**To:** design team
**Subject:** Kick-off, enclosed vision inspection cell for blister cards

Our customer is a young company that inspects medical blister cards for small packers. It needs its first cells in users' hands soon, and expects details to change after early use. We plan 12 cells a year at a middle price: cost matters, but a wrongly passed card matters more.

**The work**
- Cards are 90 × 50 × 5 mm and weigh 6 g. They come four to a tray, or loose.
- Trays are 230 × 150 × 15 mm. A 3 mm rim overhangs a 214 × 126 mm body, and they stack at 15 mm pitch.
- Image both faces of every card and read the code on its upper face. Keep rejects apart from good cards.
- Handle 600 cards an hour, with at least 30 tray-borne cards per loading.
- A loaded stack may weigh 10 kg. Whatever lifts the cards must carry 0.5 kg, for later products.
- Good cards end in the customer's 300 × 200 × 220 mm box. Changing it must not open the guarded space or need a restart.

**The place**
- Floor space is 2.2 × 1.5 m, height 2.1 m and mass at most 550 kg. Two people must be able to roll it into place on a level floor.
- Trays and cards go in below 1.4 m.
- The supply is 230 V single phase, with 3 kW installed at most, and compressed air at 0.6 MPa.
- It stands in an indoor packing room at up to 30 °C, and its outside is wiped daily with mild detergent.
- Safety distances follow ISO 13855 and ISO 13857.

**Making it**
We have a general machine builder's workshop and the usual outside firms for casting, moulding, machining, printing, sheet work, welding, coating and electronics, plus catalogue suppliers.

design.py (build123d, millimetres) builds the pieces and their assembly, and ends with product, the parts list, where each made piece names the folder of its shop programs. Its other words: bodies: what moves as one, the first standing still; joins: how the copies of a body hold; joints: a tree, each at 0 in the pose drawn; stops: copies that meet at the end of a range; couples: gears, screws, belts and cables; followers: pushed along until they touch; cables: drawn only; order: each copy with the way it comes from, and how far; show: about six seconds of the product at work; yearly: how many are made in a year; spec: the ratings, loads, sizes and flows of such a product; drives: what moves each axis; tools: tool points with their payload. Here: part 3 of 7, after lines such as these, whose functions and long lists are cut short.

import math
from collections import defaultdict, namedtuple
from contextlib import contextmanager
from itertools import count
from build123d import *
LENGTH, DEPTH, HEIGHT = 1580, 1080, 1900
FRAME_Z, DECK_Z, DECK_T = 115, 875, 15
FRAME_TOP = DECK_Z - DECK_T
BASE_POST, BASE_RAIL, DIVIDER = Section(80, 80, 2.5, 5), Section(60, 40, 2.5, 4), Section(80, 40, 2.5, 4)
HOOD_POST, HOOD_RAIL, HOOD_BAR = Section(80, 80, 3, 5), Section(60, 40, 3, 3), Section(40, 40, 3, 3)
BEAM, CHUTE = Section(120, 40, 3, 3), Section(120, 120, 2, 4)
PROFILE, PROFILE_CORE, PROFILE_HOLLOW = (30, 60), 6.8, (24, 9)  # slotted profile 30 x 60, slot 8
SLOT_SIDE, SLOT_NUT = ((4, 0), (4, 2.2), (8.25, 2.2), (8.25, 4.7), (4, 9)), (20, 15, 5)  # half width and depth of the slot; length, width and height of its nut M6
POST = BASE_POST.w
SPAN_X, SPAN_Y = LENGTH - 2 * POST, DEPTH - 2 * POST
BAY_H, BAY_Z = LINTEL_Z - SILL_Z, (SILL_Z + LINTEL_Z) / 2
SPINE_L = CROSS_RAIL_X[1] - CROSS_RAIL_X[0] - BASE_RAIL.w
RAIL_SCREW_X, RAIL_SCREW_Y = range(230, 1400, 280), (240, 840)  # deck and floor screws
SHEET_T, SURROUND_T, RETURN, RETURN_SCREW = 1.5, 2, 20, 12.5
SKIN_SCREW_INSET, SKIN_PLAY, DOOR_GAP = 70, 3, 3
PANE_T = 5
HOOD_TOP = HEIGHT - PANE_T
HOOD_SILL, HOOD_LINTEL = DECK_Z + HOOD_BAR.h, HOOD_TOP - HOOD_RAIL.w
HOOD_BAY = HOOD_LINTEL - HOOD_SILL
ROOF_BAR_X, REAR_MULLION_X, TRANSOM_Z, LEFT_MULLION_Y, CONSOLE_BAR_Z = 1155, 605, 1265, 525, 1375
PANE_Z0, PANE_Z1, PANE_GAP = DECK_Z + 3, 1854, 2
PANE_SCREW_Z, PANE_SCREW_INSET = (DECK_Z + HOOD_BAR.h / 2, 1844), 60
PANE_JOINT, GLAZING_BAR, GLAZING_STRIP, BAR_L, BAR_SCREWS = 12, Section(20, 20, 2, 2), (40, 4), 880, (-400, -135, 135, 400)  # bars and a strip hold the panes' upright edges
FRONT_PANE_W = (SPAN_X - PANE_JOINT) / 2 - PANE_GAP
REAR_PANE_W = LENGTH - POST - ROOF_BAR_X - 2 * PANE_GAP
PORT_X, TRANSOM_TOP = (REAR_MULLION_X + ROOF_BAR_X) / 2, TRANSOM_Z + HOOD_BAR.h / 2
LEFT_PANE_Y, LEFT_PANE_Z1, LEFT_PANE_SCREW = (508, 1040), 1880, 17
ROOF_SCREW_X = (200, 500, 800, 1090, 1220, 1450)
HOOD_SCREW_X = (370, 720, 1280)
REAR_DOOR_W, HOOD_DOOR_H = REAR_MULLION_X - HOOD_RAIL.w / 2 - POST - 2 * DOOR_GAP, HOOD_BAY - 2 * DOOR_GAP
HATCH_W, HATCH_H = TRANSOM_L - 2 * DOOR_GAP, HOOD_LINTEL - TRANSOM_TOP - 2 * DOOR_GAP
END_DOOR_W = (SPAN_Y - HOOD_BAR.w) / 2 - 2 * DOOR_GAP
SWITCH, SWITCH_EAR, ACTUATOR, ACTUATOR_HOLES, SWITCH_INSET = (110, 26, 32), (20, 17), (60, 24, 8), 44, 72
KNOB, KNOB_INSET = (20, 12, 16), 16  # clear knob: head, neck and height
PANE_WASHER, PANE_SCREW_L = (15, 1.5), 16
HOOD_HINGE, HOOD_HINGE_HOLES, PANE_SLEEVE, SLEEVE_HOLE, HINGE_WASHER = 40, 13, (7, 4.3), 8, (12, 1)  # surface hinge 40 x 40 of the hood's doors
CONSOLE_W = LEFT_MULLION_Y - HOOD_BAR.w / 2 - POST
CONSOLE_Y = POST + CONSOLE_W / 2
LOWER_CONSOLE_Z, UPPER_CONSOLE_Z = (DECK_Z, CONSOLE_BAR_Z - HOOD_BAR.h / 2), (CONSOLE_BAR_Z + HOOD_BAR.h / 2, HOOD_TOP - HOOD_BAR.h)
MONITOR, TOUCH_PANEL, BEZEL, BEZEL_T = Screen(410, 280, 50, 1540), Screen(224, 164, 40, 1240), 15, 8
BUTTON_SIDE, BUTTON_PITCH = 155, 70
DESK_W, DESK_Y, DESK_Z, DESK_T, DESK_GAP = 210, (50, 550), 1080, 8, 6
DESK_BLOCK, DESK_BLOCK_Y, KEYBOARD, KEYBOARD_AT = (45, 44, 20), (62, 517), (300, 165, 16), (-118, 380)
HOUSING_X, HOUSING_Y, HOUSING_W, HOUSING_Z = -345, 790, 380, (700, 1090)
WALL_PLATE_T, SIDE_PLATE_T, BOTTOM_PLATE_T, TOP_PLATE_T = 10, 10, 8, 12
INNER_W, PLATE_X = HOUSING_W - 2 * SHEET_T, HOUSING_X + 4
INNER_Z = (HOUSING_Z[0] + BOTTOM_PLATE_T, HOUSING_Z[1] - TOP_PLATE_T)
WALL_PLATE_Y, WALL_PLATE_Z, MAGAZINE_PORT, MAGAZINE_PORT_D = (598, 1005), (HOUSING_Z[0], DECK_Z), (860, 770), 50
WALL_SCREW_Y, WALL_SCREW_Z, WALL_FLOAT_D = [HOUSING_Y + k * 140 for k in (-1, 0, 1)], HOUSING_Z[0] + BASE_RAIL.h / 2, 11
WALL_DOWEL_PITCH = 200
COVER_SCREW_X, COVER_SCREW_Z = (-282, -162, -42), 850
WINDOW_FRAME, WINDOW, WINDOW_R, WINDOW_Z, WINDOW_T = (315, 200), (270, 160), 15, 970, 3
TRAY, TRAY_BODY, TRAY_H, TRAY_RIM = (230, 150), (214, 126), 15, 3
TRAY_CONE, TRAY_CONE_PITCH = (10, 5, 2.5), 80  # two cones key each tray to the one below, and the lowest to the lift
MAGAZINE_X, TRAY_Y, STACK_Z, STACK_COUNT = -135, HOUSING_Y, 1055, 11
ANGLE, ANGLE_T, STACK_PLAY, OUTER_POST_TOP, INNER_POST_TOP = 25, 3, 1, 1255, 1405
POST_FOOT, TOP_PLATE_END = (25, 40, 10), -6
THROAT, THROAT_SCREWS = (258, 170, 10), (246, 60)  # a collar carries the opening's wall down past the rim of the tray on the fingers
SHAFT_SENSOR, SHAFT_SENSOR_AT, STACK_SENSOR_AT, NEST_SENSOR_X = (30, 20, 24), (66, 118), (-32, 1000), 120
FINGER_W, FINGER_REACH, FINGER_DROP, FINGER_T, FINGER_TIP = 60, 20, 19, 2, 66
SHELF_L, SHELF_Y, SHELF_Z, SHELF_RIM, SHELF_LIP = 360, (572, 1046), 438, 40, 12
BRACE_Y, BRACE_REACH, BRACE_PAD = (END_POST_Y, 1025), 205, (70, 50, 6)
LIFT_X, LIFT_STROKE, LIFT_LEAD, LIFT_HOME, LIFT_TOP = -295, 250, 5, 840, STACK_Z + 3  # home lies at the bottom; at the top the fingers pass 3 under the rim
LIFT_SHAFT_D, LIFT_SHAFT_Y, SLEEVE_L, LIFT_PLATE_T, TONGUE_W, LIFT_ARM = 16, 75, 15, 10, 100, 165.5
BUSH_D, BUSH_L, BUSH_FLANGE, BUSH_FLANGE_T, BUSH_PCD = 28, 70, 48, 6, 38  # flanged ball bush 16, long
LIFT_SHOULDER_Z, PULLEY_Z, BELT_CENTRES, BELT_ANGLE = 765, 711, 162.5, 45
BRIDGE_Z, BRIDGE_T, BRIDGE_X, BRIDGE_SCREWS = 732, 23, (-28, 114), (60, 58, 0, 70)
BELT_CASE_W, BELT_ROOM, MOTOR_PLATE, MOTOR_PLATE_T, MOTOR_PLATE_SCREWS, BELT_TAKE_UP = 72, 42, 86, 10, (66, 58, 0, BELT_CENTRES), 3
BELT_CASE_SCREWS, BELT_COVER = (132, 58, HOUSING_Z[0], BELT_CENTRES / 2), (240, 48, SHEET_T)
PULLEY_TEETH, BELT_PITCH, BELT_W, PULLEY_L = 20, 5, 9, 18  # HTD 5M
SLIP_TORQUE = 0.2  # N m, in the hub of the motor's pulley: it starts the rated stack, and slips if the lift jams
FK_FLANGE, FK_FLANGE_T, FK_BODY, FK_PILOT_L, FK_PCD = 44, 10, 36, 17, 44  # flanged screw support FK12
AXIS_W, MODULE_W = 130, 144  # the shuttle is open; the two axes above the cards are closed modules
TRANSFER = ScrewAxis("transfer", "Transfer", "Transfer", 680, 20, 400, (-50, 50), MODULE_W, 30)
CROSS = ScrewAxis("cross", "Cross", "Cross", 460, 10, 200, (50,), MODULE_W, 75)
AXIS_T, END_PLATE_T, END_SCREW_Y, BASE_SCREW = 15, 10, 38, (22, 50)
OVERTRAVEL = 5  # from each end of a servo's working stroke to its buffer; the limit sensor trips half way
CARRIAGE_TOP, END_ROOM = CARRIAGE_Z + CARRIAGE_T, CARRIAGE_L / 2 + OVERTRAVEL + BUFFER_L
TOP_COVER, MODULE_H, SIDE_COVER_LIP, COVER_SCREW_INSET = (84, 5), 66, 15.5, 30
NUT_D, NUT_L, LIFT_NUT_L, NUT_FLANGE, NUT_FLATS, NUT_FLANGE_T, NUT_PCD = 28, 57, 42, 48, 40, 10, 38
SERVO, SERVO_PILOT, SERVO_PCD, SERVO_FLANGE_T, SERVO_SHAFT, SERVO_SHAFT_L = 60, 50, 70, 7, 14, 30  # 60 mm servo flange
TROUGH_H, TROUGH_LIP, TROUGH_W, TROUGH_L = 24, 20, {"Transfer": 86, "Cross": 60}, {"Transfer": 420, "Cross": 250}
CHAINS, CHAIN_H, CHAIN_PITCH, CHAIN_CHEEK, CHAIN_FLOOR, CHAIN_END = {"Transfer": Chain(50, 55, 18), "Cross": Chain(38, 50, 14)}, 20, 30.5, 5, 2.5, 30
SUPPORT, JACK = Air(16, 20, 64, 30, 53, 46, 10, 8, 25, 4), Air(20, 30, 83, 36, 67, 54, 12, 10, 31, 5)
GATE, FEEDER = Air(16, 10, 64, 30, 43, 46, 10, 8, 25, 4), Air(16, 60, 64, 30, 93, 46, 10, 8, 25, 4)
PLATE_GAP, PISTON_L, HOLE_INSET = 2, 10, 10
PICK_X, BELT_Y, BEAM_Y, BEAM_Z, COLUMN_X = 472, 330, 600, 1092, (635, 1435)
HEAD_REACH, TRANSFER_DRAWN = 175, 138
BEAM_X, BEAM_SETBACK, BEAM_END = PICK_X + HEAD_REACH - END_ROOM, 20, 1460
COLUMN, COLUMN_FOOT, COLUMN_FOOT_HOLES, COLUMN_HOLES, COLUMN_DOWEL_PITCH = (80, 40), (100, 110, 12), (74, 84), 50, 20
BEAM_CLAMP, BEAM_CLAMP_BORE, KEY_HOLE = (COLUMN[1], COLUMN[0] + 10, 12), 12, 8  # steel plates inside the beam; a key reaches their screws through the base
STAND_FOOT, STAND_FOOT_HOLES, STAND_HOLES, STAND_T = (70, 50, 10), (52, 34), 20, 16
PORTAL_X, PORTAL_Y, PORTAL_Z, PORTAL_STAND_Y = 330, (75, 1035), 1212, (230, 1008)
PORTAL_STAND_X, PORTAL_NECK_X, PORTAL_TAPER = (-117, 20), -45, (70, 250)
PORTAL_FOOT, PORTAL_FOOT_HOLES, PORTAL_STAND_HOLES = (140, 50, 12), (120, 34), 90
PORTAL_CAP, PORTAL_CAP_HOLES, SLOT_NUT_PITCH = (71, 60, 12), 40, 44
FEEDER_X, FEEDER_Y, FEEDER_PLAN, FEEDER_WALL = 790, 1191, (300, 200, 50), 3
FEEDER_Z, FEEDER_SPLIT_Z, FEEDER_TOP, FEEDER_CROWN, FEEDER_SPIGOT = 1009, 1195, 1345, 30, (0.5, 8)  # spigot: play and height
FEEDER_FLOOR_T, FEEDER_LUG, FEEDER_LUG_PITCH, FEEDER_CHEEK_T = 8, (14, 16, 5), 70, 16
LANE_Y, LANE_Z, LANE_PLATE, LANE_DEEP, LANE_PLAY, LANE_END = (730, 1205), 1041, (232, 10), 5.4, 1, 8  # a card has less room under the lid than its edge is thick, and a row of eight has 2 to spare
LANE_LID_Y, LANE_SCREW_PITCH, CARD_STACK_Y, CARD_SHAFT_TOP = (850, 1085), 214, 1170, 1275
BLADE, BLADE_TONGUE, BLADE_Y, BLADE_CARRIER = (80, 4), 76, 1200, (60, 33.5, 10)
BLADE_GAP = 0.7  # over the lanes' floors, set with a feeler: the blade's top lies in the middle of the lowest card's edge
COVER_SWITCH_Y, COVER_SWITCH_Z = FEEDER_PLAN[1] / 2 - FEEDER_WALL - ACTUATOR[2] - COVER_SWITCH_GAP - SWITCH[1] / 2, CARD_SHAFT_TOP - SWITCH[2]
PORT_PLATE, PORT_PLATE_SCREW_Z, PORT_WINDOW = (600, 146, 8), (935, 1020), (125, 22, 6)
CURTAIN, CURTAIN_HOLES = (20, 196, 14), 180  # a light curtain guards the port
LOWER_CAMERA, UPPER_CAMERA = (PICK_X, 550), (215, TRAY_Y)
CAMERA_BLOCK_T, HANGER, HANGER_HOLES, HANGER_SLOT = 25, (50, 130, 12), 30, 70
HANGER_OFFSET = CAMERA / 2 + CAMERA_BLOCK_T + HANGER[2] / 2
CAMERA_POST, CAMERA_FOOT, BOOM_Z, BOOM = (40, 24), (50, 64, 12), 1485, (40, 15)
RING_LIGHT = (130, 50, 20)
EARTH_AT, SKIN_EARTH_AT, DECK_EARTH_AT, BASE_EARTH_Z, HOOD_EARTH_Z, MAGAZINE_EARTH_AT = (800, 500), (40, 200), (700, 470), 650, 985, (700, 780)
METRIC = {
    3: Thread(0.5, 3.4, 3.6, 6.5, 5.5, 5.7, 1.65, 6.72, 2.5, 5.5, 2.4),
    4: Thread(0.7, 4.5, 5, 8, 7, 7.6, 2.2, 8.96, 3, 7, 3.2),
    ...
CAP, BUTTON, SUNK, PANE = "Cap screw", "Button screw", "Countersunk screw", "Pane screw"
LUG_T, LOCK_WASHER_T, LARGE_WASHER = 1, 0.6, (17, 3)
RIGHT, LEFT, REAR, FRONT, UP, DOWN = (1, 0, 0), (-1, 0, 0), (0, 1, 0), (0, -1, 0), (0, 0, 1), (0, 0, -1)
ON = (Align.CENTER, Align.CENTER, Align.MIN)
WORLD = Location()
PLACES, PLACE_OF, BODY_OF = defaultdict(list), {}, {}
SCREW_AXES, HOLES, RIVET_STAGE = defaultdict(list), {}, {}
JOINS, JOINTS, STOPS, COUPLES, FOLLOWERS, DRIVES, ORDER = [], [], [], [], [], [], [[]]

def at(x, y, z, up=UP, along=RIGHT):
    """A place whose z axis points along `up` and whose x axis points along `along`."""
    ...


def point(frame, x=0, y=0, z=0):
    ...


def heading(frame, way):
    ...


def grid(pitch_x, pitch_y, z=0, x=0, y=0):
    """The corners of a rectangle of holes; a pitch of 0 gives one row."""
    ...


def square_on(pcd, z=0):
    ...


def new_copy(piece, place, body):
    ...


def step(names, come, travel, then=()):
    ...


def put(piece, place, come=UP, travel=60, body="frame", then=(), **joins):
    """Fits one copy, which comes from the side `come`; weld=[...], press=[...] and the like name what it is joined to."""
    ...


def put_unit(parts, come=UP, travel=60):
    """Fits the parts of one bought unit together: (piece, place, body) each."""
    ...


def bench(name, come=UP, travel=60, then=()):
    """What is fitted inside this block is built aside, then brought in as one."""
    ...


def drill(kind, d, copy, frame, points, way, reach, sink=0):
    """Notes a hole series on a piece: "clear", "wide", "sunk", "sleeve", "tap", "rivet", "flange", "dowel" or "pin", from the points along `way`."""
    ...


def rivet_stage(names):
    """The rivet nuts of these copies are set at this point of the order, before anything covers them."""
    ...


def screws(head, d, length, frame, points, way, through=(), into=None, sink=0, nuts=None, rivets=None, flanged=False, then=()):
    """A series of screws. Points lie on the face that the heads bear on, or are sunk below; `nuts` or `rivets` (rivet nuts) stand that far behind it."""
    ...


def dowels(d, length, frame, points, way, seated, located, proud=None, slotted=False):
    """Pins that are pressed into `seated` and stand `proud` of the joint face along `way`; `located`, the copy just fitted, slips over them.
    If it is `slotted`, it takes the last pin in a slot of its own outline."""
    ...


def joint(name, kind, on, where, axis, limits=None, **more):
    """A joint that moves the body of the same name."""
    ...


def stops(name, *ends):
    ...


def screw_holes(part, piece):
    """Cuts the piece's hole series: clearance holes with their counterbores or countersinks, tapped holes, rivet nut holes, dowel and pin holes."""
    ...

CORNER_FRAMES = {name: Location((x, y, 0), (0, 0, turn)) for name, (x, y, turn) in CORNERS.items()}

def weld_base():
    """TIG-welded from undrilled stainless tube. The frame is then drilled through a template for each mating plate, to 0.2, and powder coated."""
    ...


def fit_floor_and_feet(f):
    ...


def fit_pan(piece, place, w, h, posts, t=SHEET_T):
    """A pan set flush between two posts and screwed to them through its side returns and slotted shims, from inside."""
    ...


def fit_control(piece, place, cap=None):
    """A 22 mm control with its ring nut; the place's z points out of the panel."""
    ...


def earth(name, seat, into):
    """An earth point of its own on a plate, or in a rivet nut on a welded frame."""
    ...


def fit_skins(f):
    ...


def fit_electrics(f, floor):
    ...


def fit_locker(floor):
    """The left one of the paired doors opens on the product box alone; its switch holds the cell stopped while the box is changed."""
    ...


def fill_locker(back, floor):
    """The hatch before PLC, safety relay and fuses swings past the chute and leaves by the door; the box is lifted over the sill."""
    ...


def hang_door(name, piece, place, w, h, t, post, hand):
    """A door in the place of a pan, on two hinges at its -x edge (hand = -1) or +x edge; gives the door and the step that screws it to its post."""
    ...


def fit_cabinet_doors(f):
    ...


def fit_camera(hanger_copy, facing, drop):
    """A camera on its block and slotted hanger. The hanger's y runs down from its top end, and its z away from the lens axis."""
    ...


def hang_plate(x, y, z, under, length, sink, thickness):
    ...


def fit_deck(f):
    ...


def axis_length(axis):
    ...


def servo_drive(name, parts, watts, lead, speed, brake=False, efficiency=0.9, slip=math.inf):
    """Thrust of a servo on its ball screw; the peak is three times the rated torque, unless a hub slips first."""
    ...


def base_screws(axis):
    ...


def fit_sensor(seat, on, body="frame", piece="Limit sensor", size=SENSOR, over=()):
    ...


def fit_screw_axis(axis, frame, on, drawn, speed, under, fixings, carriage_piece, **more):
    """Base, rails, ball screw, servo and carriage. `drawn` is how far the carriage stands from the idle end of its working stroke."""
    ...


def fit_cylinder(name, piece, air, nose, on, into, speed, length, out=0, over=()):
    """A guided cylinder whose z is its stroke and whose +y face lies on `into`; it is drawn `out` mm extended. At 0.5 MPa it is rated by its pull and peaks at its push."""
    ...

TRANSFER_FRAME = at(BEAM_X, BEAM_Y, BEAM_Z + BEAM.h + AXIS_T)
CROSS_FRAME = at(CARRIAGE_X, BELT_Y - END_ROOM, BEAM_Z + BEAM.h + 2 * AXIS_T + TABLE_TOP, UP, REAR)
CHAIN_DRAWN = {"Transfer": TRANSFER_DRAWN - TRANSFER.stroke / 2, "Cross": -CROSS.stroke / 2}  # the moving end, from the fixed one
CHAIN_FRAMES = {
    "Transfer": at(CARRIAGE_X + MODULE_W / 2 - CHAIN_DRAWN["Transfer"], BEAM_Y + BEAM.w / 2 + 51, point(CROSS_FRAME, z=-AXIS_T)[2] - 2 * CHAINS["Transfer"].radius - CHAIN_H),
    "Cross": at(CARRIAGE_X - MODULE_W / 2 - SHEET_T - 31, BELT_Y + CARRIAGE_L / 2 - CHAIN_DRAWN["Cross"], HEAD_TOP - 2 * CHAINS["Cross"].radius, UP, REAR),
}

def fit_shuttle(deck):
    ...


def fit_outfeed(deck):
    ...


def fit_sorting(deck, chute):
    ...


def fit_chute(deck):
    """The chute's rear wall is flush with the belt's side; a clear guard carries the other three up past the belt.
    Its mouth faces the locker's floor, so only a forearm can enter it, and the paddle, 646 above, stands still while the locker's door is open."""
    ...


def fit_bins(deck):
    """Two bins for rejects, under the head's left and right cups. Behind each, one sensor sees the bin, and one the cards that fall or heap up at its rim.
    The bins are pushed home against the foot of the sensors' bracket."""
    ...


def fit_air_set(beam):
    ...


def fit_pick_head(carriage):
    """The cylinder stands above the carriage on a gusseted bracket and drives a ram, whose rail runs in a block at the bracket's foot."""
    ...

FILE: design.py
def fit_gantry(deck):
    columns = []
    for x in COLUMN_X:
        place = at(x, BEAM_Y, DECK_Z)
        with bench(f"column at {x}"):
            columns.append(put("Beam column", place * at(-COLUMN[1] / 2, 0, COLUMN_FOOT[2], RIGHT, REAR)))
            foot = put("Column foot", place, DOWN)
            dowels(6, 16, place, grid(0, COLUMN_DOWEL_PITCH, COLUMN_FOOT[2]), DOWN, columns[-1], foot, slotted=True)
            screws(CAP, 8, 20, place, grid(0, COLUMN_HOLES), UP, [foot], columns[-1], 8.5)
        dowels(6, 16, place, grid(COLUMN_FOOT_HOLES[0], 0), UP, deck, foot, slotted=True)
        screws(CAP, 8, 25, place, grid(*COLUMN_FOOT_HOLES, COLUMN_FOOT[2]), DOWN, [foot], deck)
    beam = put("Transfer beam", at(BEAM_X + BEAM_SETBACK, BEAM_Y, BEAM_Z + BEAM.h / 2, RIGHT, REAR))
    for column, x in zip(columns, COLUMN_X):
        dowels(6, 16, WORLD, [(x, BEAM_Y, BEAM_Z)], UP, column, beam, 5)
    rivet_stage([beam])
    for column, x in zip(columns, COLUMN_X):
        clamp = put("Beam clamp plate", at(x, BEAM_Y, BEAM_Z + BEAM.wall), UP, 4, then=[(math.copysign(90, x - LENGTH / 2), 0, 0)])
        screws(CAP, 8, 35, WORLD, grid(0, COLUMN_HOLES, BEAM_Z + BEAM.h, x, BEAM_Y), DOWN, [beam, clamp], column, BEAM.h - BEAM.wall - BEAM_CLAMP[2])
    fit_trough("Transfer", at(BEAM_X + axis_length(TRANSFER) - TROUGH_L["Transfer"] / 2, BEAM_Y + BEAM.w / 2, trough_z("Transfer")), beam, TROUGH_H - 10)
    base, carriage, _ = fit_screw_axis(TRANSFER, TRANSFER_FRAME, "frame", TRANSFER_DRAWN, 500, beam, base_screws(TRANSFER), "Transfer table")
    drill("pin", KEY_HOLE, base, WORLD, grid(0, COLUMN_HOLES, point(TRANSFER_FRAME)[2], COLUMN_X[0], BEAM_Y), DOWN, AXIS_T)
    fit_air_set(beam)
    on_carriage = grid(2 * BASE_SCREW[1], 2 * BASE_SCREW[0], 0, BEAM_Y - BELT_Y + END_ROOM)
    # The head passes the end of the beam, so the cross slide runs only at the pick line, and the transfer only with the head before or behind the beam.
    base, carriage, covers = fit_screw_axis(CROSS, CROSS_FRAME, "transfer", 0, 300, carriage, on_carriage, "Cross carriage", after={"transfer": -TRANSFER_DRAWN})
    drop = point(CROSS_FRAME)[2] - trough_z("Cross")
    place = CROSS_FRAME * at(axis_length(CROSS) - TROUGH_L["Cross"] / 2 - 1.5 * COVER_SCREW_INSET, MODULE_W / 2 + SHEET_T, -drop)
    fit_trough("Cross", place, base, drop - AXIS_T / 2, covers[1:])
    fit_pick_head(carriage)
    fit_chain("Transfer", base)
    fit_chain("Cross", carriage)


def trough_z(label):
    return point(CHAIN_FRAMES[label])[2] - SHEET_T


def chain_holes(label):
    return grid(0, CHAINS[label].inside - 14, CHAIN_FLOOR, -CHAIN_END / 2)


def fit_chain(label, carrier):
    """The moving end is screwed under the cross base, or on the cross carriage."""
    way = DOWN if label == "Transfer" else UP
    seat = CHAIN_FRAMES[label] * at(CHAIN_DRAWN[label], 0, 2 * CHAINS[label].radius + CHAIN_H * (way == DOWN), way)
    screws(SUNK, 3, 10, seat, chain_holes(label), DOWN, [put(f"{label} chain end", seat, way, 30, BODY_OF[carrier])], carrier)


def fit_trough(label, place, on, height, over=()):
    """The chain's fixed end lies in the trough at the middle of the stroke."""
    with bench(f"{label} trough", heading(place, REAR)):
        trough = put(f"{label} cable trough", place, body=BODY_OF[on])
        end = put(f"{label} chain end", CHAIN_FRAMES[label], body=BODY_OF[on])
        screws(SUNK, 3, 10, CHAIN_FRAMES[label], chain_holes(label), DOWN, [end, trough], nuts=CHAIN_FLOOR + SHEET_T)
    screws(BUTTON, 4, 10, place, [(k * (TROUGH_L[label] / 2 - 70), SHEET_T, height) for k in (-1, 1)], FRONT, [trough, *over], on, rivets=SHEET_T * (on in RIVET_STAGE))


def slot_screws(face, plate, rail):
    """Two screws through a plate on the rail's face, whose z points out of it, into nuts that were slid in from the rail's nearer end."""
    spots, lip, y = grid(0, SLOT_NUT_PITCH), SLOT_SIDE[1][1], point(face)[1]
    end = min(PORTAL_Y, key=lambda end: abs(end - y))
    nuts = [new_copy("Slot nut", face * at(*spot[:2], -lip), BODY_OF[rail]) for spot in spots]
    step(nuts, REAR if end > y else FRONT, abs(end - y) + SLOT_NUT_PITCH)
    for nut, spot in zip(nuts, spots):
        screws(CAP, 6, 20, face, [(*spot[:2], PORTAL_CAP[2])], DOWN, [plate], nut)


def fit_camera_rail(deck):
    """A slotted rail from front to back on two tapered stands, left of the head's way; the upper camera's post is set along it."""
    foot_x, cap_x, feet = PORTAL_X + sum(PORTAL_STAND_X) / 2, PORTAL_X + (PORTAL_NECK_X + PORTAL_STAND_X[1]) / 2, []
    with bench("camera rail", UP, 400):
        rail = put("Camera rail", at(PORTAL_X, PORTAL_Y[1], PORTAL_Z + PROFILE[1] / 2, FRONT))
        for y in PORTAL_STAND_Y:
            with bench(f"rail stand at {y}", DOWN):
                feet.append(put("Rail stand foot", at(foot_x, y, DECK_Z)))
                upright = put("Rail stand", at(PORTAL_X, y + STAND_T / 2, DECK_Z + PORTAL_FOOT[2], FRONT))
                screws(CAP, 6, 20, WORLD, grid(PORTAL_STAND_HOLES, 0, DECK_Z, foot_x, y), UP, feet[-1:], upright, 6.5)
                cap = put("Rail stand cap", at(cap_x, y, PORTAL_Z - PORTAL_CAP[2]))
                screws(CAP, 6, 20, WORLD, grid(PORTAL_CAP_HOLES, 0, PORTAL_Z, cap_x, y), DOWN, [cap], upright, 6.5)
            slot_screws(at(PORTAL_X, y, PORTAL_Z, DOWN), cap, rail)
    for foot in feet:
        screws(CAP, 6, 25, PLACE_OF[foot], grid(*PORTAL_FOOT_HOLES, PORTAL_FOOT[2]), DOWN, [foot], deck)
    return rail


def fit_upper_camera(rail):
    """It looks down on the tray on its way from the magazine to the pick station."""
    x, y = UPPER_CAMERA
    place = at(PORTAL_X, y + HANGER_OFFSET, PORTAL_Z + PROFILE[1])
    with bench("camera post"):
        foot = put("Camera foot", place)
        post = put("Camera post", place * at(0, CAMERA_POST[1] / 2, CAMERA_FOOT[2], FRONT))
        screws(CAP, 6, 20, place, grid(22, 0), UP, [foot], post, 6.5)
    slot_screws(place, foot, rail)
    boom = put("Camera boom", at(x - HANGER[0] / 2, y + HANGER_OFFSET, BOOM_Z))
    screws(CAP, 6, 25, WORLD, grid(22, 0, BOOM_Z + BOOM[1], PORTAL_X, y + HANGER_OFFSET), DOWN, [boom], post)
    hanger = hang_plate(x, y, BOOM_Z, boom, 20, 5.5, BOOM[1])
    fit_camera(hanger, 1, 52)
    seat = at(x, y, BOOM_Z - HANGER[1] - RING_LIGHT[2])
    screws(CAP, 5, 30, seat, grid(HANGER_HOLES, 0, 0, 0, HANGER_OFFSET), UP, [put("Ring light", seat, DOWN, 10)], hanger)


def fit_port(h):
    """The port stays open above the feeder's lanes, behind a light curtain; a plate across its foot carries the feeder.
    The curtain stands on the posts' outer faces, as far from the axes as the feeder allows: its beams pass between frame and feeder."""
    _, height, t = PORT_PLATE
    plate = put("Port plate", at(PORT_X, DEPTH + t, LANE_Z - height / 2, FRONT), REAR)
    for post, x in ((h["rear mullion"], REAR_MULLION_X), (h["hatch post"], ROOF_BAR_X)):
        screws(BUTTON, 6, 20, WORLD, [(x, DEPTH + t, z) for z in PORT_PLATE_SCREW_Z], FRONT, [plate], post, rivets=t)
        seat = at(x, DEPTH, (LANE_Z + TRANSOM_Z - HOOD_BAR.h / 2) / 2, REAR, LEFT)
        screws(CAP, 4, 16, seat, grid(0, CURTAIN_HOLES, CURTAIN[2]), DOWN, [put("Light curtain", seat, REAR, 20)], post, 6, rivets=CURTAIN[2])
    return plate


def fit_cover_switch(housing):
    """It faces the cover's rear wall, and trips while the cover's rim is still below the shafts' mouths."""
    seat, pitch = at(FEEDER_X, FEEDER_Y + COVER_SWITCH_Y, COVER_SWITCH_Z, UP, LEFT), SWITCH[0] - SWITCH_EAR[0]
    for spot in grid(pitch, 0):
        put("Insert M4x8", seat * at(*spot), UP, 15, press=[housing])
    screws(CAP, 4, 25, seat, grid(pitch, 0, SWITCH_EAR[1]), DOWN, [put("Door switch", seat)])


def fit_cover_magnet(cover):
    """Inside the rear wall and well above the rim, so that it leaves the switch whether the cover is lifted or tipped."""
    seat, body = at(FEEDER_X, FEEDER_Y + FEEDER_PLAN[1] / 2 - FEEDER_WALL, CARD_SHAFT_TOP - ACTUATOR[1] / 2, FRONT), BODY_OF[cover]
    magnet, spots = put("Door switch magnet", seat, FRONT, 20, body, then=[(0, 0, -100)]), grid(ACTUATOR_HOLES, 0, -FEEDER_WALL - HINGE_WASHER[1])
    step([new_copy("Hinge washer", seat * at(*spot), body) for spot in spots], REAR, 20)
    screws(BUTTON, 4, 10, seat, spots, UP, [cover], magnet)


def fit_feeder(plate):
    """At each stroke the blade strips the lowest card off both stacks and moves the rows on by one; the head picks the four at the lanes' ends."""
    front, cheek_h, cheeks = DEPTH + PORT_PLATE[2], LANE_Z - FEEDER_Z, []
    along = lambda x, z: grid(0, 60, z, x, (front + LANE_Y[1]) / 2 + 10)
    with bench("feeder", REAR):
        floor = put("Feeder floor", at(FEEDER_X, FEEDER_Y, FEEDER_Z - FEEDER_FLOOR_T))
        for x, _, _ in grid(LANE_SCREW_PITCH, 0, x=FEEDER_X):
            cheeks.append((put("Feeder cheek", at(x, front, FEEDER_Z)), x))
            screws(CAP, 5, 16, WORLD, along(x, FEEDER_Z - FEEDER_FLOOR_T), UP, [floor], cheeks[-1][0])
        nose = at(FEEDER_X, BLADE_Y + BLADE[0] - BLADE_CARRIER[2] - FEEDER.stroke - FEEDER.plate - PLATE_GAP, FEEDER_Z + FEEDER.t / 2, REAR)
        slide, face = fit_cylinder("feeder", "Feeder", FEEDER, nose, "frame", floor, 200, 35, FEEDER.stroke)
        top = LANE_Z + LANE_PLATE[1] - LANE_DEEP + BLADE_GAP
        carrier = put("Blade carrier", at(*point(face)[:2], top - BLADE_CARRIER[1] / 2, REAR), REAR, body="feeder")
        screws(CAP, 4, 12, face, grid(24, 0, BLADE_CARRIER[2]), DOWN, [carrier], slide, 4.2)
        blade = put("Feeder blade", at(FEEDER_X, BLADE_Y, top), body="feeder")
        screws(BUTTON, 4, 12, WORLD, grid(44, 0, top + BLADE[1], FEEDER_X, BLADE_Y + BLADE[0] - BLADE_CARRIER[2] / 2), DOWN, [blade], carrier)
    for cheek, x in cheeks:
        screws(CAP, 6, 20, WORLD, [(x, DEPTH, FEEDER_Z + k * cheek_h / 4) for k in (1, 3)], REAR, [plate], cheek, then=[(0, 0, 120), (0, 300, 0)])
    lanes = put("Feeder lanes", at(FEEDER_X, LANE_Y[0], LANE_Z), FRONT, 10, then=[(0, 0, 25), (0, 380, 0)])
    for cheek, x in cheeks:
        screws(CAP, 5, 12, WORLD, along(x, LANE_Z + LANE_PLATE[1]), DOWN, [lanes], cheek, 5.2)
    place = at(FEEDER_X, sum(LANE_LID_Y) / 2, LANE_Z + LANE_PLATE[1])
    screws(BUTTON, 4, 10, place, grid(LANE_SCREW_PITCH, 110, SHEET_T, 0, 5), DOWN, [put("Lane lid", place, UP, 20, then=[(0, 260, 0)])], lanes)
    place = at(FEEDER_X, FEEDER_Y, FEEDER_Z)
    with bench("feeder base", UP, 80):
        housing = put("Feeder base", place)
        fit_cover_switch(housing)
    screws(BUTTON, 4, 20, place, grid(FEEDER_PLAN[0] + FEEDER_LUG[0], FEEDER_LUG_PITCH, FEEDER_LUG[2]), DOWN, [housing, floor], nuts=FEEDER_LUG[2] + FEEDER_FLOOR_T)
    with bench("feeder cover", UP, 100):
        fit_cover_magnet(put("Feeder cover", at(FEEDER_X, FEEDER_Y, FEEDER_SPLIT_Z), body="feeder cover"))
    joint("feeder cover", "slide", "frame", [FEEDER_X, FEEDER_Y, FEEDER_SPLIT_Z], UP, [0, HOOD_LINTEL - FEEDER_SPLIT_Z], loose=True)  # it comes off before the hatch swings out


# ---------------------------------------------------------------- layout: hood, console and magazine
HOOD_MID = HOOD_SILL + HOOD_BAY / 2
HoodDoor = namedtuple("HoodDoor", "name piece place w h hand post sill head")
HOOD_DOORS = [
    HoodDoor("rear door", "Rear door", at(POST + DOOR_GAP + REAR_DOOR_W / 2, DEPTH, HOOD_MID, FRONT), REAR_DOOR_W, HOOD_DOOR_H, -1, "rear left", ("rear", "sill"), ("rear", "head")),
    HoodDoor("rear hatch", "Rear hatch", at(PORT_X, DEPTH, HOOD_LINTEL - DOOR_GAP - HATCH_H / 2, FRONT), HATCH_W, HATCH_H, 1, "hatch post", None, ("rear", "head")),
    HoodDoor("end door front", "End door front", at(LENGTH, POST + DOOR_GAP + END_DOOR_W / 2, HOOD_MID, LEFT, FRONT), END_DOOR_W, HOOD_DOOR_H, 1, "front right", ("right", "sill"), ("right", "head")),
    HoodDoor("end door rear", "End door rear", at(LENGTH, DEPTH - POST - DOOR_GAP - END_DOOR_W / 2, HOOD_MID, LEFT, FRONT), END_DOOR_W, HOOD_DOOR_H, -1, "rear right", ("right", "sill"), ("right", "head")),
]


def weld_hood():
    """TIG-welded from undrilled aluminium box section; then drilled through templates, as the base is, and powder coated."""
    h, half, top = {}, HOOD_BAR.w / 2, HOOD_TOP - HOOD_RAIL.w / 2
    sill, under_roof = DECK_Z + half, HOOD_TOP - half
    for side, y in (("front", half), ("rear", DEPTH - half)):
        h[side, "sill"] = put(f"Hood {side} sill", at(POST, y, sill, RIGHT, REAR))
        h[side, "head"] = put(f"Hood {side} head rail", at(POST, y, top, RIGHT, UP))
    h["right", "sill"] = put("Hood right sill", at(LENGTH - half, POST, sill, REAR))
    h["right", "head"] = put("Hood right head rail", at(LENGTH - half, POST, top, REAR, UP))
    h["left", "head"] = put("Hood left head rail", at(half, POST, under_roof, REAR))
    rails = lambda side: [h[side, level] for level in ("sill", "head") if (side, level) in h]
    for name, corner in CORNER_FRAMES.items():
        h[name] = put(f"Hood {name} post", corner * at(POST / 2, POST / 2, DECK_Z), weld=[rail for side in name.split() for rail in rails(side)])
    h["mullion"] = put("Hood mullion", at(LENGTH / 2, half, HOOD_SILL), FRONT, weld=rails("front"))
    h["end mullion"] = put("Hood end mullion", at(LENGTH - half, DEPTH / 2, HOOD_SILL), RIGHT, weld=rails("right"))
    h["rear mullion"] = put("Hood rear mullion", at(REAR_MULLION_X, DEPTH - half, HOOD_SILL), REAR, weld=rails("rear"))
    h["hatch post"] = put("Hood hatch post", at(ROOF_BAR_X, DEPTH - half, HOOD_SILL), REAR, weld=rails("rear"))
    h["transom"] = put("Hood transom", at(REAR_MULLION_X + HOOD_RAIL.w / 2, DEPTH - half, TRANSOM_Z, RIGHT, REAR), REAR, weld=[h["rear mullion"], h["hatch post"]])
    put("Roof bar", at(ROOF_BAR_X, HOOD_BAR.w, under_roof, REAR), weld=[h["front", "head"], h["rear", "head"]])
    h["left mullion"] = put("Hood left mullion", at(half, LEFT_MULLION_Y, DECK_Z), LEFT, weld=rails("left"))
    put("Console bar", at(half, POST, CONSOLE_BAR_Z, REAR), LEFT, weld=[h["front left"], h["left mullion"]])
    rivet_stage(h.values())
    return h


def pane_screws(frame, points, way, pane, into):
    """Tightened to 1 N m, their washers press the polycarbonate with 7 MPa."""
    screws(PANE, 5, PANE_SCREW_L, frame, points, way, [pane], into, rivets=PANE_T)


def glaze(piece, place, w, rows):
    """A pane screwed to the inner faces of two rails; `rows` pairs each rail with the height of its screws."""
    pane = put(piece, place, heading(place, UP))
    for rail, z in rows:
        pane_screws(place, [(k * (w / 2 - PANE_SCREW_INSET), z - PANE_Z0, PANE_T) for k in (-1, 0, 1)], DOWN, pane, rail)
    return pane


def fit_glazing_bar(post, x, y, side):
    """A bar on the side of a corner post, behind the edge of a pane; the screws' heads pass its outer wall and bear on the inner one."""
    bar = put("Glazing bar", at(x + side * GLAZING_BAR.w / 2, y, HOOD_MID - BAR_L / 2, UP, (side, 0, 0)), UP, HOOD_BAY + 60)
    screws(CAP, 5, 12, WORLD, [(x + side * GLAZING_BAR.w, y, HOOD_MID + z) for z in BAR_SCREWS], (-side, 0, 0), [bar], post, GLAZING_BAR.w - GLAZING_BAR.wall, rivets=GLAZING_BAR.w)

def fit_hood_door(h, door):
    """A switch at each free corner stops and holds the door, and trips if that corner lifts; the short hatch has only the upper one."""
    name, place, free = door.name, door.place, -door.hand
    x, edge, switches, magnets = free * (door.w / 2 - SWITCH_INSET), door.h / 2 + DOOR_GAP, [], []
    corners = [(door.head, 1), *([(door.sill, -1)] if door.sill else [])]
    for member, side in corners:
        seat = place * at(x, side * edge, PANE_T + ACTUATOR[2] + SWITCH[1] / 2, (0, -side, 0), (side, 0, 0))
        switches.append(put("Door switch", seat, heading(seat, UP)))
        screws(CAP, 4, 25, seat, grid(SWITCH[0] - SWITCH_EAR[0], 0, SWITCH_EAR[1]), DOWN, switches[-1:], h[member], rivets=SWITCH_EAR[1])
    with bench(name, heading(place, DOWN)):
        pane, screw_on = hang_door(name, door.piece, place, door.w, door.h, PANE_T, h[door.post], door.hand)
        for _, side in corners:
            seat = place * at(x, side * (edge - SWITCH[2] + ACTUATOR[1] / 2), PANE_T)
            magnets.append(put("Door switch magnet", seat, heading(place, UP), body=name))
            screws(BUTTON, 4, 12, seat, grid(ACTUATOR_HOLES, 0, -PANE_T), UP, [pane], magnets[-1])
        seat = place * at(free * (door.w / 2 - KNOB_INSET), 0, 0, DOWN)
        screws(BUTTON, 4, 12, seat, [(0, 0, -PANE_T)], UP, [pane], put("Door knob", seat, heading(seat, UP), body=name))
    screw_on()
    stops(name, (0, magnets[0], switches[0]))


def fit_screen(piece, screen, pan):
    seat = at(0, CONSOLE_Y, screen.z, LEFT, FRONT)
    case, glass = put_unit([(piece, seat, "frame"), (f"{piece} screen", seat, "frame")], LEFT)
    JOINS.append([glass, case, "glue"])  # bonded by the screen's maker
    screws(BUTTON, 4, 6, seat, grid(screen.w - 110, screen.h - BEZEL, -SHEET_T), UP, [pan], case)


def fit_console(h):
    posts, pans = (h["front left"], h["left mullion"]), []
    for piece, (z0, z1) in (("Lower console panel", LOWER_CONSOLE_Z), ("Upper console panel", UPPER_CONSOLE_Z)):
        pans.append(fit_pan(piece, at(0, CONSOLE_Y, (z0 + z1) / 2, RIGHT, REAR), CONSOLE_W, z1 - z0 - 2 * SKIN_PLAY, posts))
    fit_screen("Touch panel", TOUCH_PANEL, pans[0])
    fit_screen("Monitor", MONITOR, pans[1])
    for side in (-1, 1):
        for row in (1, 0, -1):
            parts = ("Emergency stop", "Emergency stop head") if (side, row) == (-1, 1) else ("Push button", "Push button cap")
            fit_control(parts[0], at(0, CONSOLE_Y + side * BUTTON_SIDE, TOUCH_PANEL.z + row * BUTTON_PITCH, LEFT, FRONT), parts[1])


def fit_hood(deck):
    with bench("hood", UP, 60, then=[(34, 0, 0), (0, 0, 700)]):
        h = weld_hood()
        rows = lambda side: list(zip((h[side, "sill"], h[side, "head"]), PANE_SCREW_Z))
        for side in (-1, 1):
            glaze("Front pane", at(LENGTH / 2 + side * (FRONT_PANE_W + PANE_JOINT) / 2, HOOD_BAR.w, PANE_Z0, REAR, LEFT), FRONT_PANE_W, rows("front"))
        inside = HOOD_BAR.w + PANE_T
        strip = put("Glazing strip", at(LENGTH / 2, inside, HOOD_MID - BAR_L / 2, REAR, LEFT), REAR)
        screws(BUTTON, 5, 20, WORLD, [(LENGTH / 2, inside + GLAZING_STRIP[1], HOOD_MID + z) for z in BAR_SCREWS], FRONT, [strip], h["mullion"], rivets=PANE_T + GLAZING_STRIP[1])
        pane = glaze("Rear pane", at((ROOF_BAR_X + LENGTH - POST) / 2, DEPTH - HOOD_BAR.w, PANE_Z0, FRONT), REAR_PANE_W, rows("rear"))
        pane_screws(WORLD, [(ROOF_BAR_X + LEFT_PANE_SCREW, DEPTH - inside, HOOD_MID + z) for z in BAR_SCREWS], REAR, pane, h["hatch post"])
        behind = inside + GLAZING_BAR.h / 2
        for post, x, y, side in (("front left", POST, behind, 1), ("front right", LENGTH - POST, behind, -1), ("rear right", LENGTH - POST, DEPTH - behind, -1)):
            fit_glazing_bar(h[post], x, y, side)
        fit_console(h)
        earth("hood", at(HOOD_BAR.w, LEFT_MULLION_Y, HOOD_EARTH_Z, RIGHT, FRONT), h["left mullion"])
    for side, y in (("front", HOOD_BAR.w / 2), ("rear", DEPTH - HOOD_BAR.w / 2)):
        screws(CAP, 6, 16, WORLD, [(x, y, HOOD_SILL) for x in HOOD_SCREW_X], DOWN, [h[side, "sill"]], deck, HOOD_BAR.h - HOOD_BAR.wall)
    screws(CAP, 6, 16, WORLD, grid(0, 360, HOOD_SILL, LENGTH - HOOD_BAR.w / 2, DEPTH / 2), DOWN, [h["right", "sill"]], deck, HOOD_BAR.h - HOOD_BAR.wall)
    pane = put("Left pane", at(0, sum(LEFT_PANE_Y) / 2, PANE_Z0, LEFT, FRONT), LEFT)
    for post, y in ((h["left mullion"], LEFT_PANE_Y[0] + LEFT_PANE_SCREW), (h["rear left"], LEFT_PANE_Y[1] - LEFT_PANE_SCREW)):
        pane_screws(WORLD, [(-PANE_T, y, z) for z in range(920, 1850, 300)], RIGHT, pane, post)
    for door in HOOD_DOORS:
        fit_hood_door(h, door)
    half = HOOD_BAR.w / 2
    for piece, x0, x1, end, end_x in (("Left roof pane", 0, ROOF_BAR_X, "left", half), ("Right roof pane", ROOF_BAR_X, LENGTH, "right", LENGTH - half)):
        pane = put(piece, at((x0 + x1) / 2, DEPTH / 2, HOOD_TOP))
        for side, y in (("front", half), ("rear", DEPTH - half)):
            pane_screws(WORLD, [(x, y, HEIGHT) for x in ROOF_SCREW_X if x0 < x < x1], DOWN, pane, h[side, "head"])
        pane_screws(WORLD, [(end_x, y, HEIGHT) for y in RAIL_SCREW_Y], DOWN, pane, h[end, "head"])
    blocks = []
    for y, post in zip(DESK_BLOCK_Y, (h["front left"], h["left mullion"])):
        place = at(-DESK_BLOCK[0] / 2, y + DESK_BLOCK[2] / 2, DESK_Z - DESK_T - DESK_BLOCK[1] / 2, FRONT)
        blocks.append(put("Keyboard shelf block", place, LEFT))
        screws(CAP, 5, 55, place, [(-DESK_BLOCK[0] / 2, v, DESK_BLOCK[2] / 2) for v in (-14, 4)], RIGHT, blocks[-1:], post, rivets=DESK_BLOCK[0])
    desk = put("Keyboard shelf", at(-DESK_GAP - DESK_W / 2, sum(DESK_Y) / 2, DESK_Z - DESK_T))
    for block, y in zip(blocks, DESK_BLOCK_Y):
        screws(CAP, 4, 10, WORLD, [(x, y, DESK_Z) for x in (-37, -15)], DOWN, [desk], block, 4.2)
    put("Keyboard", at(*KEYBOARD_AT, DESK_Z, UP, FRONT), rests=[desk])
    return h


LIFT_BELT = Location((LIFT_X, TRAY_Y, 0), (0, 0, BELT_ANGLE))
LIFT_MOTOR = at(*point(LIFT_BELT, BELT_CENTRES, 0, BRIDGE_Z + MOTOR_PLATE_T), DOWN, REAR)
SUPPORT_NOSE = FINGER_TIP + FINGER_REACH + SUPPORT.plate + PLATE_GAP + SUPPORT.stroke
SUPPORTS = {"front support": -1, "rear support": 1}
TARGET_REACH = (METRIC[6].cap + OVERTRAVEL) / 2
LIFT_SENSOR_Z = [z - LIFT_PLATE_T / 2 for z in (LIFT_TOP - LIFT_STROKE - TARGET_REACH, LIFT_HOME, LIFT_TOP + TARGET_REACH)]


def fit_lift(bottom):
    shoulder, seat = at(LIFT_X, TRAY_Y, LIFT_SHOULDER_Z), at(LIFT_X, TRAY_Y, LIFT_TOP, DOWN)
    with bench("lift drive", UP, 400):
        screw, nut = put_unit([("Lift ball screw", shoulder, "lift screw"), ("Lift ball nut", seat * Rot(0, 0, 90), "lift")])
        plate = put("Lift platform", at(LIFT_X, TRAY_Y, LIFT_TOP - LIFT_PLATE_T), DOWN, 370, "lift")
        screws(BUTTON, 5, 20, seat, square_on(NUT_PCD, -NUT_FLANGE_T), UP, [nut], plate)
        screws(CAP, 6, 12, WORLD, [(LIFT_X, TRAY_Y - LIFT_ARM, LIFT_TOP - LIFT_PLATE_T / 2)], REAR, [], plate)  # its steel head is what the sensors see
        cones = grid(0, TRAY_CONE_PITCH, LIFT_TOP, MAGAZINE_X, TRAY_Y)
        drill("tap", 4, plate, WORLD, cones, DOWN, 8)
        for spot in cones:
            put("Stacking cone", at(*spot), body="lift")
        bushes = []
        for y in (-LIFT_SHAFT_Y, LIFT_SHAFT_Y):
            under = at(LIFT_X, TRAY_Y + y, LIFT_TOP - LIFT_PLATE_T, DOWN)
            bushes.append(put("Ball bush", under, DOWN, body="lift"))
            screws(CAP, 4, 14, under, square_on(BUSH_PCD, BUSH_FLANGE_T), DOWN, bushes[-1:], plate)
        face = LIFT_BELT * at(0, 0, BRIDGE_Z + BRIDGE_T)
        with bench("lift bridge", DOWN, 80):
            bridge = put("Lift bridge", LIFT_BELT * at(0, 0, BRIDGE_Z))
            support, _ = put_unit([("Lift support", face, "frame"), ("Lift support bearing", shoulder, "lift screw")])
            screws(CAP, 4, 16, face, square_on(FK_PCD, FK_FLANGE_T), DOWN, [support], bridge, 4)
        case = put("Lift belt case", LIFT_BELT * at(0, 0, INNER_Z[0]), DOWN, 40)
        screws(CAP, 4, 20, face, grid(*BRIDGE_SCREWS), DOWN, [bridge], case, BRIDGE_T - 10)
        drill("clear", 5, case, LIFT_BELT, [(x, -BELT_CASE_W / 2, PULLEY_Z + PULLEY_L - 2.5) for x in (8, BELT_CENTRES - 8)], REAR, 15)  # for the key of the pulleys' clamp screws
        slide = put("Lift motor plate", LIFT_BELT * at(BELT_CENTRES, 0, BRIDGE_Z), UP, 20)
        screws(CAP, 4, 20, LIFT_BELT * at(0, 0, BRIDGE_Z + MOTOR_PLATE_T), grid(*MOTOR_PLATE_SCREWS), DOWN, [], case)
        motor = put_unit([("Brake servo 400 W", LIFT_MOTOR, "frame"), ("Brake servo 400 W rotor", LIFT_MOTOR, "lift motor")])
        screws(CAP, 5, 16, LIFT_MOTOR, square_on(SERVO_PCD, -SERVO_FLANGE_T), UP, motor[:1], slide)
        pulleys = [put(piece, LIFT_BELT * at(x, 0, PULLEY_Z), DOWN, 30, body, clamp=[shaft]) for piece, x, body, shaft in (("Screw pulley", 0, "lift screw", screw), ("Motor pulley", BELT_CENTRES, "lift motor", motor[1]))]
        belt = put("Lift belt", LIFT_BELT * at(0, 0, PULLEY_Z + 2), DOWN, 30)
    screws(BUTTON, 4, 16, LIFT_BELT, grid(*BELT_CASE_SCREWS), UP, [bottom], case)
    under = LIFT_BELT * at((BELT_CENTRES + BELT_TAKE_UP) / 2, 0, HOUSING_Z[0] - SHEET_T)  # belt and pulleys come out downward
    screws(BUTTON, 4, 8, under, grid(BELT_COVER[0] - 14, 0), UP, [put("Lift belt cover", under, DOWN)], bottom)
    shafts, sleeves = [], []
    for y in (TRAY_Y - LIFT_SHAFT_Y, TRAY_Y + LIFT_SHAFT_Y):
        low = put("Stop sleeve", at(LIFT_X, y, INNER_Z[0]), LEFT)
        shafts.append((put("Lift shaft", at(LIFT_X, y, INNER_Z[0]), UP, 400, press=[low]), y))
        screws(BUTTON, 6, 20, WORLD, [(LIFT_X, y, HOUSING_Z[0])], UP, [bottom], shafts[-1][0])
        sleeves = [low, put("Stop sleeve", at(LIFT_X, y, INNER_Z[1] - SLEEVE_L), press=[shafts[-1][0]])]
    rings = at(LIFT_X, TRAY_Y, INNER_Z[1])
    outer_ring, inner_ring = put_unit([("Lift bearing outer ring", rings, "frame"), ("Lift bearing inner ring", rings, "lift screw")])
    JOINS.append([inner_ring, screw, "press"])
    limits = [-LIFT_STROKE - OVERTRAVEL, OVERTRAVEL]
    joint("lift", "slide", "frame", [LIFT_X, TRAY_Y, LIFT_TOP], UP, limits, after={name: -SUPPORT.stroke for name in SUPPORTS})
    joint("lift screw", "hinge", "frame", point(shoulder), UP)
    joint("lift motor", "hinge", "frame", point(LIFT_MOTOR), UP)
    stops("lift", (limits[0], bushes[1], sleeves[0]), (limits[1], plate, sleeves[1]))
    COUPLES.append({"follows": "lift screw", "drive": "lift", "ratio": -360 / LIFT_LEAD, "between": [screw, nut], "unit": True})
    COUPLES.append({"follows": "lift motor", "drive": "lift screw", "between": pulleys[::-1], "belt": belt})
    servo_drive("lift", motor, 400, LIFT_LEAD, 100, brake=True, efficiency=0.85, slip=SLIP_TORQUE)
    return shafts, plate


def fit_magazine(f, deck):
    side_y, mid_x = INNER_W / 2 - SIDE_PLATE_T / 2, (PLATE_X - WALL_PLATE_T) / 2
    edge_screws = lambda y, z: [(mid_x + k * 140, y, z) for k in (-1, 0, 1)]
    with bench("magazine frame", LEFT):
        wall = put("Magazine wall plate", at(0, sum(WALL_PLATE_Y) / 2, sum(WALL_PLATE_Z) / 2, LEFT, FRONT))
        sides = {y: put("Magazine side plate", at(mid_x, y + SIDE_PLATE_T / 2, sum(INNER_Z) / 2, FRONT), LEFT) for y in (HOUSING_Y - side_y, HOUSING_Y + side_y)}
        bottom = put("Magazine bottom plate", at(mid_x, HOUSING_Y, HOUSING_Z[0]), DOWN)
        earth("magazine", at(0, *MAGAZINE_EARTH_AT, RIGHT, UP), wall)
        for y, side in sides.items():
            screws(CAP, 5, 16, WORLD, [(0, y, z) for z in (725, 785, 845)], LEFT, [wall], side, 5.2)
            screws(BUTTON, 5, 16, WORLD, edge_screws(y, HOUSING_Z[0]), UP, [bottom], side)
    # The magazine is pinned and screwed to the deck's edge, as the shuttle is to its face; the lower screws only steady it, in holes that take up the weldment's error.
    dowels(6, 16, WORLD, grid(0, WALL_DOWEL_PITCH, DECK_Z - DECK_T / 2, 0, HOUSING_Y), LEFT, deck, wall, slotted=True)
    screws(CAP, 6, 25, WORLD, [(-WALL_PLATE_T, y, DECK_Z - DECK_T / 2) for y in WALL_SCREW_Y], RIGHT, [wall], deck)
    step([new_copy("Large washer", at(-WALL_PLATE_T, y, WALL_SCREW_Z, LEFT, UP), "frame") for y in WALL_SCREW_Y], LEFT, 20)
    grip = WALL_PLATE_T + LARGE_WASHER[1]
    screws(CAP, 6, 25, WORLD, [(-grip, y, WALL_SCREW_Z) for y in WALL_SCREW_Y], RIGHT, [], f["magazine"], rivets=grip)
    fit_sensor(at(STACK_SENSOR_AT[0], HOUSING_Y - INNER_W / 2 + SIDE_PLATE_T, STACK_SENSOR_AT[1], REAR, UP), sides[HOUSING_Y - side_y], piece="Tray sensor")
    for z in LIFT_SENSOR_Z:
        fit_sensor(at(LIFT_X, HOUSING_Y - INNER_W / 2 + SIDE_PLATE_T, z, REAR), sides[HOUSING_Y - side_y])
    shafts, below = fit_lift(bottom)
    with bench("magazine top"):
        top = put("Magazine top plate", at(mid_x, HOUSING_Y, HOUSING_Z[1], DOWN))
        seat = at(MAGAZINE_X, TRAY_Y, INNER_Z[1], DOWN)
        screws(BUTTON, 3, 16, seat, grid(*THROAT_SCREWS, THROAT[2]), DOWN, [put("Throat collar", seat, DOWN)], top)
        for name, side in SUPPORTS.items():
            nose = at(MAGAZINE_X, TRAY_Y + side * SUPPORT_NOSE, INNER_Z[1] - SUPPORT.t / 2, (0, -side, 0), (side, 0, 0))
            slide, face = fit_cylinder(name, "Support", SUPPORT, nose, "frame", top, 100, 35, SUPPORT.stroke)
            place = face * at(0, STACK_Z + TRAY_H - TRAY_RIM - point(face)[2], 0)
            finger = put("Support finger", place, DOWN, body=name)
            screws(BUTTON, 4, 8, place, grid(24, 0, FINGER_T, 0, 7.5 - FINGER_DROP), DOWN, [finger], slide)
            seat = at(MAGAZINE_X - side * SHAFT_SENSOR_AT[0], TRAY_Y + side * SHAFT_SENSOR_AT[1], INNER_Z[1], DOWN, (side, 0, 0))
            screws(CAP, 3, 30, seat, grid(SHAFT_SENSOR[0] - 8, 0, SHAFT_SENSOR[2]), DOWN, [put("Shaft sensor", seat, DOWN)], top)
    for y, side in sides.items():
        screws(BUTTON, 5, 20, WORLD, edge_screws(y, HOUSING_Z[1]), DOWN, [top], side)
    for shaft, y in shafts:
        screws(CAP, 6, 16, WORLD, [(LIFT_X, y, HOUSING_Z[1])], DOWN, [top], shaft, 6.2)
    reach = [v / 2 + STACK_PLAY + ANGLE_T for v in TRAY]
    for (sx, sy), turn in (((-1, -1), 0), ((1, -1), 90), ((1, 1), 180), ((-1, 1), 270)):
        x, y = MAGAZINE_X + sx * reach[0], TRAY_Y + sy * reach[1]
        place = at(x - sx * ANGLE / 2, y + sy * POST_FOOT[1] / 2, HOUSING_Z[1], UP, (sy, 0, 0))
        with bench(f"stack post {turn}", (-sx, -sy, 0), 3.5, then=[(0, 0, 80)]):
            foot = put("Stack post foot", place, (0, sy, 0), weld=[put("Inner stack post" if sx > 0 else "Outer stack post", Location((x, y, STACK_Z), (0, 0, turn)) * at(0, 0, 0, RIGHT, REAR))])
        screws(CAP, 5, 20, place, grid(0, 18, POST_FOOT[2], 0, 3), DOWN, [foot], top)
    with bench("magazine cover", LEFT, 360):
        cover = put("Magazine cover", at(HOUSING_X, HOUSING_Y, sum(HOUSING_Z) / 2, RIGHT, REAR))
        seat = at(HOUSING_X, HOUSING_Y, WINDOW_Z, LEFT, FRONT)
        stack = [put("Window frame", seat, LEFT), cover, put("Magazine window", seat * at(0, 0, -SHEET_T - WINDOW_T), RIGHT)]
        screws(BUTTON, 4, 12, seat, grid(WINDOW_FRAME[0] - 22, WINDOW_FRAME[1] - 22, SURROUND_T), DOWN, stack, nuts=SURROUND_T + SHEET_T + WINDOW_T)
    for (y, plate), side in zip(sides.items(), (-1, 1)):
        screws(BUTTON, 5, 10, WORLD, [(x, HOUSING_Y + side * HOUSING_W / 2, COVER_SCREW_Z) for x in COVER_SCREW_X], (0, -side, 0), [cover], plate)
    for k in range(STACK_COUNT - 1):
        below = put("Tray", at(MAGAZINE_X, TRAY_Y, LIFT_TOP + k * TRAY_H), UP, 360, "lift", rests=[below])
    seat = at(MAGAZINE_X, TRAY_Y, LIFT_TOP + (STACK_COUNT - 1) * TRAY_H)
    put("Cover tray", seat, UP, 360, "top tray")  # it belongs to the machine: it stays on the fingers and shuts the shaft
    joint("top tray", "slide", "lift", point(seat), UP, [0, STACK_Z - point(seat)[2] + LIFT_STROKE + OVERTRAVEL], lifts_off=True, comes_out=True)  # it lifts right off the cones of the tray below


def fit_shelf(f):
    shelf = put("Tray shelf", at(-SHELF_L / 2, sum(SHELF_Y) / 2, SHELF_Z))
    for y, post, pad in zip(BRACE_Y, (f["end post"], f["rear left"]), f["pads"]):
        screws(BUTTON, 6, 16, WORLD, [(-SHEET_T, y, SHELF_Z + SHELF_RIM - 15)], RIGHT, [shelf], post, rivets=SHEET_T, then=[(0, 0, 60)])
        screws(BUTTON, 6, 10, WORLD, [(-BRACE_REACH, y, SHELF_Z + SHEET_T)], DOWN, [shelf], pad)
    below = shelf
    for k in range(2):
        below = put("Tray", at(-180, 940, SHELF_Z + SHEET_T + k * TRAY_H), rests=[below])


EARTH_LUGS = {}
FRAME = weld_base()
FLOOR = fit_floor_and_feet(FRAME)
fit_electrics(FRAME, FLOOR)
fit_skins(FRAME)
fill_locker(fit_locker(FLOOR), FLOOR)
fit_cabinet_doors(FRAME)
DECK = fit_deck(FRAME)
fit_shuttle(DECK)
fit_bins(DECK)
OUTFEED_CHUTE = fit_chute(DECK)
fit_outfeed(DECK)
fit_sorting(DECK, OUTFEED_CHUTE)
fit_gantry(DECK)
fit_upper_camera(fit_camera_rail(DECK))
fit_feeder(fit_port(fit_hood(DECK)))
fit_shelf(FRAME)
fit_magazine(FRAME, DECK)


# ---------------------------------------------------------------- shapes that several pieces share
def tube(piece, section, length):
    """A length of box section along z."""
    with BuildPart() as part:
        with BuildSketch():
            RectangleRounded(section.w, section.h, section.r)
            RectangleRounded(section.w - 2 * section.wall, section.h - 2 * section.wall, max(section.r - section.wall, 0.5), mode=Mode.SUBTRACT)
        extrude(amount=length)
        screw_holes(part, piece)
    return part.part


def plate(piece, w, h, t, align=(Align.CENTER, Align.CENTER), corner=0):
    """A rectangular plate on z = 0."""
    with BuildPart() as part:
        with BuildSketch() as outline:
            Rectangle(w, h, align=align)
            if corner:
                fillet(outline.vertices(), corner)
        extrude(amount=t)
        screw_holes(part, piece)
    return part.part


def upright(piece, w, h, t=STAND_T):
    """A plate that stands on its edge at y = 0."""
    return plate(piece, w, h, t, (Align.CENTER, Align.MIN))


def shaped(piece, corners, t, radius=0):
    """A plate on z = 0 with this counter-clockwise outline; its inside corners are rounded for the cutter."""
    points = [Vector(*corner) for corner in corners]
    inside = [b for a, b, c in zip(points[-1:] + points, points, points[1:] + points) if (b - a).cross(c - b).Z < 0]
    with BuildPart() as part:
        with BuildSketch() as outline:
            Polygon(*corners, align=None)
            if inside:
                fillet([v for v in outline.vertices() if Vector(v) in inside], radius)
        extrude(amount=t)
        screw_holes(part, piece)
    return part.part


def profile_slots():
    """Where the six slots of the profile open, counter-clockwise; each place's y points into the metal."""
    w, h = PROFILE
    return [Location((x, y), angle) for x, y, angle in ((0, -h / 2, 0), (w / 2, -h / 4, 90), (w / 2, h / 4, 90), (0, h / 2, 180), (-w / 2, h / 4, 270), (-w / 2, -h / 4, 270))]


def slotted_profile(piece, length):
    """A length of slotted profile along z."""
    with BuildPart() as part:
        with BuildSketch():
            Rectangle(*PROFILE)
            Rectangle(*PROFILE_HOLLOW, mode=Mode.SUBTRACT)
            with Locations(*profile_slots()):
                Polygon(*SLOT_SIDE, *[(-x, y) for x, y in SLOT_SIDE[::-1]], align=None, mode=Mode.SUBTRACT)
        extrude(amount=length)
        screw_holes(part, piece)
        with GridLocations(0, PROFILE[0], 1, 2):
            Cylinder(PROFILE_CORE / 2, length, align=ON, mode=Mode.SUBTRACT)
    return part.part


def folded(plane, middle_line, t):
    """The section of a sheet along its middle line, bent to an inside radius of one thickness."""
    with BuildSketch(plane) as section:
        with BuildLine():
            FilletPolyline(*middle_line, radius=1.5 * t)
        trace(line_width=t)
    return section.sketch


def pan(w, h, depth, t, sides=(RIGHT, LEFT, REAR, FRONT)):
    """A sheet on z = 0, w x h outside, with returns folded up on the sides named; the corners stay open."""
    ends = {side: (w if side[0] else h) / 2 - (2 * t if side in sides else 0) for side in (RIGHT, LEFT, REAR, FRONT)}
    centre, flat = Vector(ends[RIGHT] - ends[LEFT], ends[REAR] - ends[FRONT]) / 2, (ends[RIGHT] + ends[LEFT], ends[REAR] + ends[FRONT])
    with BuildPart() as part:
        with Locations(centre):
            Box(*flat, t, align=ON)
        for side in sides:
            reach = flat[bool(side[1])] / 2
            plane = Plane(centre, x_dir=side, z_dir=Vector(side).cross(Vector(UP)))
            extrude(folded(plane, [(reach - t, t / 2), (reach + 1.5 * t, t / 2), (reach + 1.5 * t, depth)], t), amount=flat[bool(side[0])] / 2, both=True)
    return part.part


def panel(piece, w, h, windows=(), rounds=(), depth=RETURN, t=SHEET_T, sides=(RIGHT, LEFT, REAR, FRONT)):
    """A pan with its cut-outs: windows are (x, y, w, h, corner radius), rounds are (x, y, d)."""
    with BuildPart() as part:
        add(pan(w, h, depth, t, sides))
        if windows or rounds:
            with BuildSketch():
                for x, y, *size in windows:
                    with Locations((x, y)):
                        RectangleRounded(*size)
                for x, y, d in rounds:
                    with Locations((x, y)):
                        Circle(d / 2)
            extrude(amount=t, mode=Mode.SUBTRACT)
        screw_holes(part, piece)
    return part.part


def turned(steps, bore=0):
    """A round body along z from (diameter, from, to) steps."""
    with BuildPart() as part:
        for d, z0, z1 in steps:
            with Locations((0, 0, z0)):
                Cylinder(d / 2, z1 - z0, align=ON)
        if bore:
            Hole(bore / 2)
    return part.part


def hexagon(across, z0, z1):
    with BuildPart() as part:
        with BuildSketch(Plane.XY.offset(z0)):
            RegularPolygon(across / 2, 6, major_radius=False)
        extrude(amount=z1 - z0)
    return part.part

# ---------------------------------------------------------------- made pieces: base
def make_base_front_left_post():
    return tube("Base front left post", BASE_POST, FRAME_TOP - FRAME_Z)


def make_base_front_right_post():
    return tube("Base front right post", BASE_POST, FRAME_TOP - FRAME_Z)


def make_base_rear_right_post():
    return tube("Base rear right post", BASE_POST, FRAME_TOP - FRAME_Z)


def make_base_rear_left_post():
    return tube("Base rear left post", BASE_POST, FRAME_TOP - FRAME_Z)


def make_base_long_rail():
    return tube("Base long rail", BASE_RAIL, SPAN_X)


def make_base_end_rail():
    return tube("Base end rail", BASE_RAIL, SPAN_Y)


def make_base_cross_rail():
    return tube("Base cross rail", BASE_RAIL, DEPTH - 2 * BASE_RAIL.w)


def make_base_spine_rail():
    return tube("Base spine rail", BASE_RAIL, SPINE_L)


def make_base_end_post():
    return tube("Base end post", BASE_RAIL, BAY_H)


def make_base_rear_post():
    return tube("Base rear post", BASE_RAIL, BAY_H)
